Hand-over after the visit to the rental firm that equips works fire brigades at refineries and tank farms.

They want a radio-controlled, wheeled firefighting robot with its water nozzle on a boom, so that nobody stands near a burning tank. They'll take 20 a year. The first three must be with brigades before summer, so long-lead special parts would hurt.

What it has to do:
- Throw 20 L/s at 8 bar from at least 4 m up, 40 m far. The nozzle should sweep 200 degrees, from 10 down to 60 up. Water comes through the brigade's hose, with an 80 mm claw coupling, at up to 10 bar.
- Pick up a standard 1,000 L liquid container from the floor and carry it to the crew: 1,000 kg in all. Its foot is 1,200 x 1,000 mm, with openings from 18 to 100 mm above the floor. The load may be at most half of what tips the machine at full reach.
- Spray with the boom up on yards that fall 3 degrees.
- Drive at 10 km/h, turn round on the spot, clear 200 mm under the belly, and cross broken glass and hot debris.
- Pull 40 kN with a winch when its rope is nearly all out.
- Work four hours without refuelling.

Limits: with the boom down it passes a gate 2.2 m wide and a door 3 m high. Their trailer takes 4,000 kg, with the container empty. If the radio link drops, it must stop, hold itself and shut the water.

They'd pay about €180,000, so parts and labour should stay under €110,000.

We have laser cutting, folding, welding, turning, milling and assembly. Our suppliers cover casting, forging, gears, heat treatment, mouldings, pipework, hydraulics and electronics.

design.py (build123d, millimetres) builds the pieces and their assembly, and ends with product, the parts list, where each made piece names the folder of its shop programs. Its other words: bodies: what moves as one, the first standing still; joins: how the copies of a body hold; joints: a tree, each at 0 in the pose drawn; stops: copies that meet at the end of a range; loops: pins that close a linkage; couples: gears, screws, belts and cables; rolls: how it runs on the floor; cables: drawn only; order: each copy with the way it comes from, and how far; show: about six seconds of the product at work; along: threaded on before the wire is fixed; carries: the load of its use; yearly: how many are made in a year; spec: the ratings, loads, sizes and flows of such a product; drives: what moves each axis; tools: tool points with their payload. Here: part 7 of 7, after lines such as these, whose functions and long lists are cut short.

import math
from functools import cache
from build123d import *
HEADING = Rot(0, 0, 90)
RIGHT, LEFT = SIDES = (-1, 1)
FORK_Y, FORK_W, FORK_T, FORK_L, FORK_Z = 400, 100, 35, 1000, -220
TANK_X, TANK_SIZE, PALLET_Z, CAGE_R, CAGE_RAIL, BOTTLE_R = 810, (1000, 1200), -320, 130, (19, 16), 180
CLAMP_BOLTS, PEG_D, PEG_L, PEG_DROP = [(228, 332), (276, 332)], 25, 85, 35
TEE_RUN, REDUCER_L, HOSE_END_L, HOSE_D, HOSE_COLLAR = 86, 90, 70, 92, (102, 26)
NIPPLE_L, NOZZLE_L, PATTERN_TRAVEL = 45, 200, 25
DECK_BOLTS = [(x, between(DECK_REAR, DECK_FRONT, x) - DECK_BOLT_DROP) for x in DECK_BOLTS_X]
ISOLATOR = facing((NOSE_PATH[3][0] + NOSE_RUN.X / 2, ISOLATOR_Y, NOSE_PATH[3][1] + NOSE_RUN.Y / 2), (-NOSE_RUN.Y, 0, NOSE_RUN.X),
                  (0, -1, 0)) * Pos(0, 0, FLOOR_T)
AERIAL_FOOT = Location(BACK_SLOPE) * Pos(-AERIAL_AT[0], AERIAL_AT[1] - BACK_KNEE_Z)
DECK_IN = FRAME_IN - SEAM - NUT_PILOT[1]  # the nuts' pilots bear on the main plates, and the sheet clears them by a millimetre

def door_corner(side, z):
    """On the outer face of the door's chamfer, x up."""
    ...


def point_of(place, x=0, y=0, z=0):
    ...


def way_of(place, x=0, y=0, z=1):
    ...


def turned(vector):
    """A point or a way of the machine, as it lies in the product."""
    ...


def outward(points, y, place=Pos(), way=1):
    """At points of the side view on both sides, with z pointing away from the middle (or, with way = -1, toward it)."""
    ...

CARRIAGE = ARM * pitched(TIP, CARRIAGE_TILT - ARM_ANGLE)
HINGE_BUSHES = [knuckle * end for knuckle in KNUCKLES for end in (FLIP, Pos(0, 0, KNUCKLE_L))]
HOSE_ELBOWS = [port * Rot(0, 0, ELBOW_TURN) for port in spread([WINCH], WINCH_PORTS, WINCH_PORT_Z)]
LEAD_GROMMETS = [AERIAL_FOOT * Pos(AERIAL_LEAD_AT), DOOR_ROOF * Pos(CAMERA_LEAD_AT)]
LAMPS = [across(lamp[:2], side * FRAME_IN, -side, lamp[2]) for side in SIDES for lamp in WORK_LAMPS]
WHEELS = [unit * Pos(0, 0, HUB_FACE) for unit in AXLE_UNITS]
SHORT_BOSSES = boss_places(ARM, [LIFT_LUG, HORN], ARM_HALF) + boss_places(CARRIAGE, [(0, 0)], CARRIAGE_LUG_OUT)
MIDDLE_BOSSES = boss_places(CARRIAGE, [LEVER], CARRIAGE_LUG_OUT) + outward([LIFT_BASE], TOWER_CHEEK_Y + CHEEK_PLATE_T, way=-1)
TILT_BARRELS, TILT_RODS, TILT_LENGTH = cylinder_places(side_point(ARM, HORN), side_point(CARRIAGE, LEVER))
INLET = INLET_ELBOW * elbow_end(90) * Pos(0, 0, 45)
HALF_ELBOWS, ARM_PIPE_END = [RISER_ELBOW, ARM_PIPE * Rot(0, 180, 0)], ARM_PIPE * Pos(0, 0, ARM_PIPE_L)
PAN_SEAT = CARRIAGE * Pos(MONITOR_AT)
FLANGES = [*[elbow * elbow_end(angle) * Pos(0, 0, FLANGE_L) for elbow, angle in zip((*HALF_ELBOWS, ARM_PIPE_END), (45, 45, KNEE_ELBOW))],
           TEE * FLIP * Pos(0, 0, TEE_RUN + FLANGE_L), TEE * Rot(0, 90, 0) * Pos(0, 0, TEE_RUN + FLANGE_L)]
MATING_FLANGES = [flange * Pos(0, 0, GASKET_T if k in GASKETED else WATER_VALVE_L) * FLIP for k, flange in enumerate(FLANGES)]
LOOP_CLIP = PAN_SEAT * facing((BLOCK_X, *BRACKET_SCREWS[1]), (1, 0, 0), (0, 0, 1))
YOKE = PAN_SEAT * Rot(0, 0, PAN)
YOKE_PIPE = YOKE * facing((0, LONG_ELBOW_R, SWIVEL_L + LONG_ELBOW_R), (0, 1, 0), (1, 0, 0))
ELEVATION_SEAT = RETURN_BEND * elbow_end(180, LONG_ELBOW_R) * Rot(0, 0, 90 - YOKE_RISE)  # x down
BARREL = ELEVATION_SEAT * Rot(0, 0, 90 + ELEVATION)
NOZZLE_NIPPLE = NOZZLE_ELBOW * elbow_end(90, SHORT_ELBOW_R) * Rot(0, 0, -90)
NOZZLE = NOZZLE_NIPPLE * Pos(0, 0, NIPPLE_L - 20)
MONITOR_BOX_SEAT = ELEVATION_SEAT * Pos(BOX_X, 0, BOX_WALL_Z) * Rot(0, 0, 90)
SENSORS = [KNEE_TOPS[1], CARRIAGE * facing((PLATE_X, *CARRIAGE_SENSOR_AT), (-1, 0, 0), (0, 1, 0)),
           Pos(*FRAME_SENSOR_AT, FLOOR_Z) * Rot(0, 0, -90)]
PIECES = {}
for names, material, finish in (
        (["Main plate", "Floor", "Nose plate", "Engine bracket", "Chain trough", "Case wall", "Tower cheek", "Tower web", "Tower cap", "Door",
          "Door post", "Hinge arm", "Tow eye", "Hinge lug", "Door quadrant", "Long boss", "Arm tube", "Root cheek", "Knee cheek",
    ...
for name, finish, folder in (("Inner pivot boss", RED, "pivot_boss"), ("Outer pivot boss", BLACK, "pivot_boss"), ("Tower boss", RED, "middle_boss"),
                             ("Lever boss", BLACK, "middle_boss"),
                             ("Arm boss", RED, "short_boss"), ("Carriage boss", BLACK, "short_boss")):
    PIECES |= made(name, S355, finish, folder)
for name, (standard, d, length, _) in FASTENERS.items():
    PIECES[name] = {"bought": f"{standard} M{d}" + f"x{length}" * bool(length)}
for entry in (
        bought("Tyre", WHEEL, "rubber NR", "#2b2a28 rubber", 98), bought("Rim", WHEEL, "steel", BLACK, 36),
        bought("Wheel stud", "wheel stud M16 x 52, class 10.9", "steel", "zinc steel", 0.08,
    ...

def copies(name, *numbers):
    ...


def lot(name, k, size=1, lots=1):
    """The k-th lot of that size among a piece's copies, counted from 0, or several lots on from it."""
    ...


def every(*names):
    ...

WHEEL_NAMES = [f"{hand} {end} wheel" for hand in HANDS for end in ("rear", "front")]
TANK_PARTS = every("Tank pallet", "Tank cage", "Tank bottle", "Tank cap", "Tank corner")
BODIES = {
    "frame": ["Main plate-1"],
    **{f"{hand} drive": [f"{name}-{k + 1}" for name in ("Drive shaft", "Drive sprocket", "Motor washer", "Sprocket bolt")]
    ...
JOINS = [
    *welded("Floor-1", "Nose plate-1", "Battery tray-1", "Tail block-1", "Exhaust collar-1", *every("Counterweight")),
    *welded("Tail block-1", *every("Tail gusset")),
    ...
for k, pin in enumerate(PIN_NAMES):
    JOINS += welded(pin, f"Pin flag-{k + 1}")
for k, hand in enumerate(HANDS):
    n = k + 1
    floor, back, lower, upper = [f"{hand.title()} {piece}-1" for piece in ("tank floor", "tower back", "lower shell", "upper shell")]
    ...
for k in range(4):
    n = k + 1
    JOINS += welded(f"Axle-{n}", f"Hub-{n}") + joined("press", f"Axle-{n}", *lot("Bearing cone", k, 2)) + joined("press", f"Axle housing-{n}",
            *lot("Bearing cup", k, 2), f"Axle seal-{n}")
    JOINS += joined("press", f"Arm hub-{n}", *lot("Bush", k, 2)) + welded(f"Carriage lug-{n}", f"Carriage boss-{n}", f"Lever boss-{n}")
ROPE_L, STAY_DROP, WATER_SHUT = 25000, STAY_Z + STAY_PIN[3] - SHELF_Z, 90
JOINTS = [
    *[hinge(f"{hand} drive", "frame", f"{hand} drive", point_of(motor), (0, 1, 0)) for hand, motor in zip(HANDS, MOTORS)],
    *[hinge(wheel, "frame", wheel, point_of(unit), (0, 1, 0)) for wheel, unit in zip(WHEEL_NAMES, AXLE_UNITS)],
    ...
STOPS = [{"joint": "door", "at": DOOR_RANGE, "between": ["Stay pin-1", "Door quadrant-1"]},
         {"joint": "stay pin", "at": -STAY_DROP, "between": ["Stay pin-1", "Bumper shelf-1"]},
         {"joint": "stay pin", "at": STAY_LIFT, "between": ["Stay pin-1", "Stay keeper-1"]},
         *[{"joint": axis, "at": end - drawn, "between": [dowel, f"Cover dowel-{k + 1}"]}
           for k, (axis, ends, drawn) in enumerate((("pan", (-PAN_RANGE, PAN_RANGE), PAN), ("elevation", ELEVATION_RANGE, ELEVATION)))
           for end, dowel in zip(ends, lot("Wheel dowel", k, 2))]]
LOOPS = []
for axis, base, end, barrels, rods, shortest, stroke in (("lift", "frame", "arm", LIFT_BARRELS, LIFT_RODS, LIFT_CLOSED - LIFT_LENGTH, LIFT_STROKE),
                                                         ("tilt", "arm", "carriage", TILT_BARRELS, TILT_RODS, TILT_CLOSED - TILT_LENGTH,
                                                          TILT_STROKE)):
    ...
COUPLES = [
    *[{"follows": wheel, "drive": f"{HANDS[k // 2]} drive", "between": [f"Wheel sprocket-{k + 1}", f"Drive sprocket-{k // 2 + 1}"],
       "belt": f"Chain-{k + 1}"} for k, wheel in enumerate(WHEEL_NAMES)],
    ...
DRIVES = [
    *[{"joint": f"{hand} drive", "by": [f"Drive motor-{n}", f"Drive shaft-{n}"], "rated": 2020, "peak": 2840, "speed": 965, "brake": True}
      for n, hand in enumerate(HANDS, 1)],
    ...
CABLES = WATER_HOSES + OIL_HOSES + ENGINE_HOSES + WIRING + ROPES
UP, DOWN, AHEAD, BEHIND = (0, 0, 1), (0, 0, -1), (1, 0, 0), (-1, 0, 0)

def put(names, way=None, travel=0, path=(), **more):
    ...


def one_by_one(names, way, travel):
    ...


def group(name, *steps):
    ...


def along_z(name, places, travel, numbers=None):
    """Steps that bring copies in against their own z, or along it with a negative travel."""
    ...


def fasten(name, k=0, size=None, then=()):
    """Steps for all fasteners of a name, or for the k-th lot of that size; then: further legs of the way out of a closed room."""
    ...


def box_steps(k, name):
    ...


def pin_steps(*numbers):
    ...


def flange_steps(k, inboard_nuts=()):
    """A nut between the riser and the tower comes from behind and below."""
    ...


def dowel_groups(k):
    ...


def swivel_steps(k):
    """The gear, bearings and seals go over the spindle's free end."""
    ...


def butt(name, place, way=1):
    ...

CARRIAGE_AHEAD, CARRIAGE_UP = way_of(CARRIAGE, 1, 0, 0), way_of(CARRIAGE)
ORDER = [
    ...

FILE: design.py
    put(copies("Engine mount", 1, 2, 3, 4), UP, 60),
    group("power pack", put("Engine-1"), put("Tandem pump-1", AHEAD, 30), *fasten("Pump bolt"), put("Gear pump-1", AHEAD, 30),
          *fasten("Gear pump bolt")),
    put("@power pack", UP, 1600), *fasten("Mount nut"), put("Heat shield-1", path=[(0, 10, 0), (0, 0, 800)]), *fasten("Shield bolt"),
    put(["Cooler-1", "Radiator cap-1"], BEHIND, 250), *fasten("Cooler bolt"), box_steps(0, "Control"),
    put("Isolator-1", path=[way_of(ISOLATOR, z=35), (-350, 0, 0), (0, 0, 600)]),
    *[put(name, path=[(0, -30 * side, 35), (0, 0, 600)])
      for side, names in zip(SIDES, (["Silencer-1", "Filter-1", "Fuse box-1"], ["Air cleaner-1", "Filter-2", "Receiver-1", "@control box"]))
      for name in names],
    *fasten("Unit bolt", 0, 8), *fasten("Unit bolt", 4, 2, [way_of(ISOLATOR, z=50), (-300, 0, 0), (0, 0, 600)]), *fasten("Unit bolt", 5, 2),
    *fasten("Unit bolt", 3, 4, [(0, 90, 0), (0, 0, 600)]), *fasten("Unit bolt", 4, 4, [(0, -90, 0), (0, 0, 600)]),
    # Covers, door and lamps
    group("deck", put("Deck-1"), put("Deck front-1", AHEAD, 50), put("Deck handle-1", UP, 30),
          *along_z("Weld nut", outward(DECK_BOLTS, DECK_IN, way=-1), 20),
          *[put([f"Long louvre-{n}", f"Short louvre-{n}"], (0, side, 0), 30) for n, side in enumerate(SIDES, 1)]),
    put("@deck", UP, 250), *fasten("Deck bolt"),
    group("door", put("Bumper rim-1"), put("Bumper lip-1", DOWN, 20), put("Bumper shelf-1", UP, 20), put("Door-1", UP, 30),
          put(["Grille-1", "Door post-1"], AHEAD, 120), *one_by_one(["Door top-1", "Camera visor-1"], UP, 30),
          *one_by_one(["Hinge arm-1", "Hinge knuckle-2"], (0, 1, 0), 30), put("Hinge knuckle-1", UP, 70), butt("Door handle-1", door_corner(RIGHT, 0)),
          *along_z("Hinge bush", HINGE_BUSHES, 25),
          *along_z("Lead grommet", LEAD_GROMMETS, 12, [2]),
          *fasten("Visor screw"), put("Camera-2", BEHIND, 120), *fasten("Camera bolt", 1, 1), put("Grommet-1", BEHIND, 20),
          put("Door clip-1", AHEAD, 60), *fasten("Clip screw", 0, 1, [(0, -30, 0), (150, 0, 0)]),
          butt("Stop button-1", door_corner(LEFT, 0)), butt("Stop contacts-1", door_corner(LEFT, 0), -1),
          put(["Winch frame-1", "Winch drum-1"], BEHIND, 200), *fasten("Winch bolt"), *along_z("Hose elbow", HOSE_ELBOWS, 40)),
    put("@door", BEHIND, 200), put("Lower hinge bolt-1", UP, 120), put("Upper hinge bolt-1", path=[(0, 0, 120), (-100, 0, 0)]),
    *fasten("Hinge nut", then=[(-100, 100, 0)]), put("Stay pin-1", path=[(0, 0, 70), (35.5, 0, 0), (0, 0, 700)]),
    put("Stay keeper-1", path=[(0, -20, 0), (35.5, 0, 0), (0, 0, 700)]),
    put("Drop pin-1", UP, 100), put("Hook-1", BEHIND, 50), put("Hood-1", path=[(0, 0, 150), (900, 0, 0)]), *fasten("Hood bolt"),
    *[put([f"Work lamp-{n}", f"Work lens-{n}"], way_of(place), 40) for n, place in enumerate(LAMPS, 1)], *fasten("Lamp bolt"),
    *[put([f"{name}-{n}" for name in ("Tail lamp", "Amber glass", "Red glass")], BEHIND, 40) for n in (1, 2)], *fasten("Tail lamp screw"),
    *along_z("Lead grommet", LEAD_GROMMETS, 12, [1]), butt("Aerial-1", AERIAL_FOOT), *fasten("Aerial screw"),
    # Carriage and tilt cylinders
    group("backrest", put("Middle rail-1"), *[put(f"Backrest post-{n}", (0, side, 0), 30) for n, side in enumerate(SIDES, 1)],
          put(lot("Upright", 0, 3), CARRIAGE_UP, 30), put("Top rail-1", CARRIAGE_UP, 30),
          put(lot("Upright", 1, 3), CARRIAGE_UP, 30), put("Panel rail-1", CARRIAGE_UP, 30), put("Panel-1", CARRIAGE_AHEAD, 30)),
    group("fork carriage", put("Carriage plate-1"), *[put(name, way_of(CARRIAGE, -1, 0, 0), 50) for name in (every("Carriage lug"), "Torque tube-1")],
          *along_z("Carriage boss", SHORT_BOSSES[8:], -40), *along_z("Lever boss", MIDDLE_BOSSES[:4], -60),
          put(every("Bar web"), CARRIAGE_AHEAD, 60), put(every("Fork bar"), CARRIAGE_AHEAD, 60),
          *[put(f"Fork-{n}", (0, side, 0), 220) for n, side in enumerate(SIDES, 1)], *fasten("Fork screw"), put("@backrest", CARRIAGE_UP, 500),
          *fasten("Post bolt"), butt("Inclinometer-2", SENSORS[1]), *fasten("Sensor screw", 1, 2)),
    put("@fork carriage", CARRIAGE_AHEAD, 250), *pin_steps(9, 11),
    *[put([f"Tilt barrel-{n}", f"Tilt rod-{n}"], way_of(TILT_BARRELS[0]), 150) for n in (1, 2)], *pin_steps(6, 8, 10, 12),
    # Water way
    *flange_steps(0, inboard_nuts=(5,)),
    group("arm line", put("Arm pipe-1"), put(every("Arm bracket"), (0, -1, 0), 40),
          butt("Half elbow-2", HALF_ELBOWS[1]), butt("Flange-2", FLANGES[1]), butt("Knee elbow-1", ARM_PIPE_END), butt("Flange-3", FLANGES[2]),
          *flange_steps(1), *flange_steps(2), butt("Hose guard-1", FLANGES[2])),
    put("@arm line", (0, 1, 0), 100), *fasten("Pipe bolt"),
    # Monitor
    *dowel_groups(0), *dowel_groups(1),
    group("barrel", put("Swivel spindle-2"), butt("Nozzle elbow-1", BARREL), butt("Nozzle nipple-1", NOZZLE_NIPPLE), *swivel_steps(1)),
    group("yoke", put("Swivel spindle-1"), butt("Yoke elbow-1", YOKE), butt("Yoke pipe-1", YOKE_PIPE), butt("Return bend-1", YOKE_PIPE),
          butt("Swivel housing-2", ELEVATION_SEAT), *swivel_steps(0)),
    box_steps(1, "Monitor"),
    group("monitor", put("Tee-1"), butt("Flange-4", FLANGES[3]), butt("Flange-5", FLANGES[4]), butt("Reducer pipe-1", PAN_SEAT),
          butt("Swivel housing-1", PAN_SEAT), *flange_steps(3), *flange_steps(4),
          put("Monitor shelf-1", way_of(CARRIAGE, -1, 0, 0), 260), put("@yoke", CARRIAGE_UP, 60), *fasten("Monitor screw"),
          put("Camera-3", CARRIAGE_AHEAD, 100), *fasten("Camera bolt", 2, 1), butt("Loop clip-1", LOOP_CLIP), *fasten("Clip screw", 1, 1),
          put("@barrel", way_of(ELEVATION_SEAT), 60), *fasten("Gear case screw"),
          put(["Nozzle-1", "Nozzle sleeve-1"], way_of(NOZZLE), 40), put("Box bracket-1", way_of(ELEVATION_SEAT, 1, 0, 0), 15),
          *fasten("Box bracket screw"), butt("@monitor box", MONITOR_BOX_SEAT), *fasten("Box screw")),
    put("@monitor", CARRIAGE_AHEAD, 100), *fasten("Shelf bolt"), *fasten("Shelf nut"),
    *[put(tie, in_place="tied") for tie in (*copies("Pipe tie", 1, 2), "Yoke tie-1")],
    # Tank and wheels
    put(TANK_PARTS, CARRIAGE_AHEAD, 1100),
    *[step for n, side in enumerate(SIDES, 1)
      for step in (group(f"clamp {n}", put(f"Tank clamp-{n}"), put(f"Clamp peg-{n}", (0, -side, 0), 20)),
                   put(f"@clamp {n}", path=[way_of(CARRIAGE, z=PEG_DROP + 10), (0, 100 * side, 0)]))], *fasten("Clamp bolt"),
    *[put([f"Rim-{n}", f"Tyre-{n}"], way_of(wheel), 250) for n, wheel in enumerate(WHEELS, 1)], *fasten("Wheel nut"),
]

# Forward: the rated load (the tank and 940 L) is 48% of the 2,090 kg that tip it at full reach; with it there it tips on a slope of 17 degrees.
# Backward, with the tank empty and a level 10 bar jet (1,000 N): it tips on 7 degrees with the arms up, on 13 at lift -20, 20 at -45 and 25 at -79.5.
# The controller reads the slope from the frame's inclinometer and allows half of these: past that it stops the lift and the climb, and shuts the water.
# A stop or a lost link brakes the wheels at once, so it gives full speed only at carrying height (lift -75 or lower) on slopes under 5 degrees.
# Elsewhere it holds the wheels to a walk (1 m/s) and their ramps to 0.05 g (0.23 g would rear it), and it brakes them while the water is open.
PAYLOAD_KG, WATER_BAR = 1000, 10
product = {
    "name": "Firefighting robot with boom nozzle",
    "yearly": 20,
    "pieces": PIECES,
    "bodies": BODIES,
    "joins": JOINS,
    "joints": JOINTS,
    "stops": STOPS,
    "loops": LOOPS,
    "couples": COUPLES,
    "drives": DRIVES,
    # The load lies midway on both forks, of which one is named
    "tools": [{"on": "Fork-1", "at": point_of(HEADING * CARRIAGE, TANK_X, 0, FORK_Z), "payload_kg": PAYLOAD_KG}],
    # All four wheels drive, and it steers by running the sides at different speeds; one wheel is named
    "rolls": {"along": turned(AHEAD), "wheels": [[wheel, f"Tyre-{n}"] for n, wheel in enumerate(WHEEL_NAMES, 1)], "driven_by": WHEEL_NAMES[0]},
    "cables": CABLES,
    "order": ORDER,
    "show": [{"move": {"lift": -60, "tilt": 56, "winch": 160, "water": WATER_SHUT}, "seconds": 1.5},
             {"move": {"right drive": 270, "left drive": 270}, "seconds": 1},
             {"move": {"lift": 0, "tilt": 0, "winch": 0, "water": 0}, "seconds": 1.5},
             {"move": {"pan": 75, "elevation": -35, "pattern": -PATTERN_TRAVEL}, "seconds": 1.2},
             {"move": {"pan": -55, "elevation": 15, "pattern": 0}, "seconds": 1.5}],
    "carries": [{"on": every("Fork"), "newtons": 9.81 * PAYLOAD_KG}],
    "spec": {"grams": 3450000, "volts": 24,  # the mass is an estimate: the carrier with its fire kit, fuel, oil and an empty tank
             "loads": [{"in": pipe, "bar": WATER_BAR} for pipe in ("Riser pipe-1", "Arm pipe-1", "Yoke pipe-1", "Swivel housing-1")],
             "flows": [{"of": "water", "bar": WATER_BAR, "in": point_of(HEADING * start, z=z_in), "out": point_of(HEADING * end, z=z_out),
                        **passage} for start, z_in, end, z_out, passage in (
                 (INLET, 75, MATING_FLANGES[0], 5 - HOSE_END_L, {"bore": 65}),
                 (MATING_FLANGES[1], 5 - HOSE_END_L, MATING_FLANGES[2], 5 - HOSE_END_L, {"bore": 65}),
                 (MATING_FLANGES[3], 5 - HOSE_END_L, NOZZLE, NOZZLE_L - 5, {"bore": 5, "open": {"water": 0}, "shut": {"water": WATER_SHUT}}))]},
}
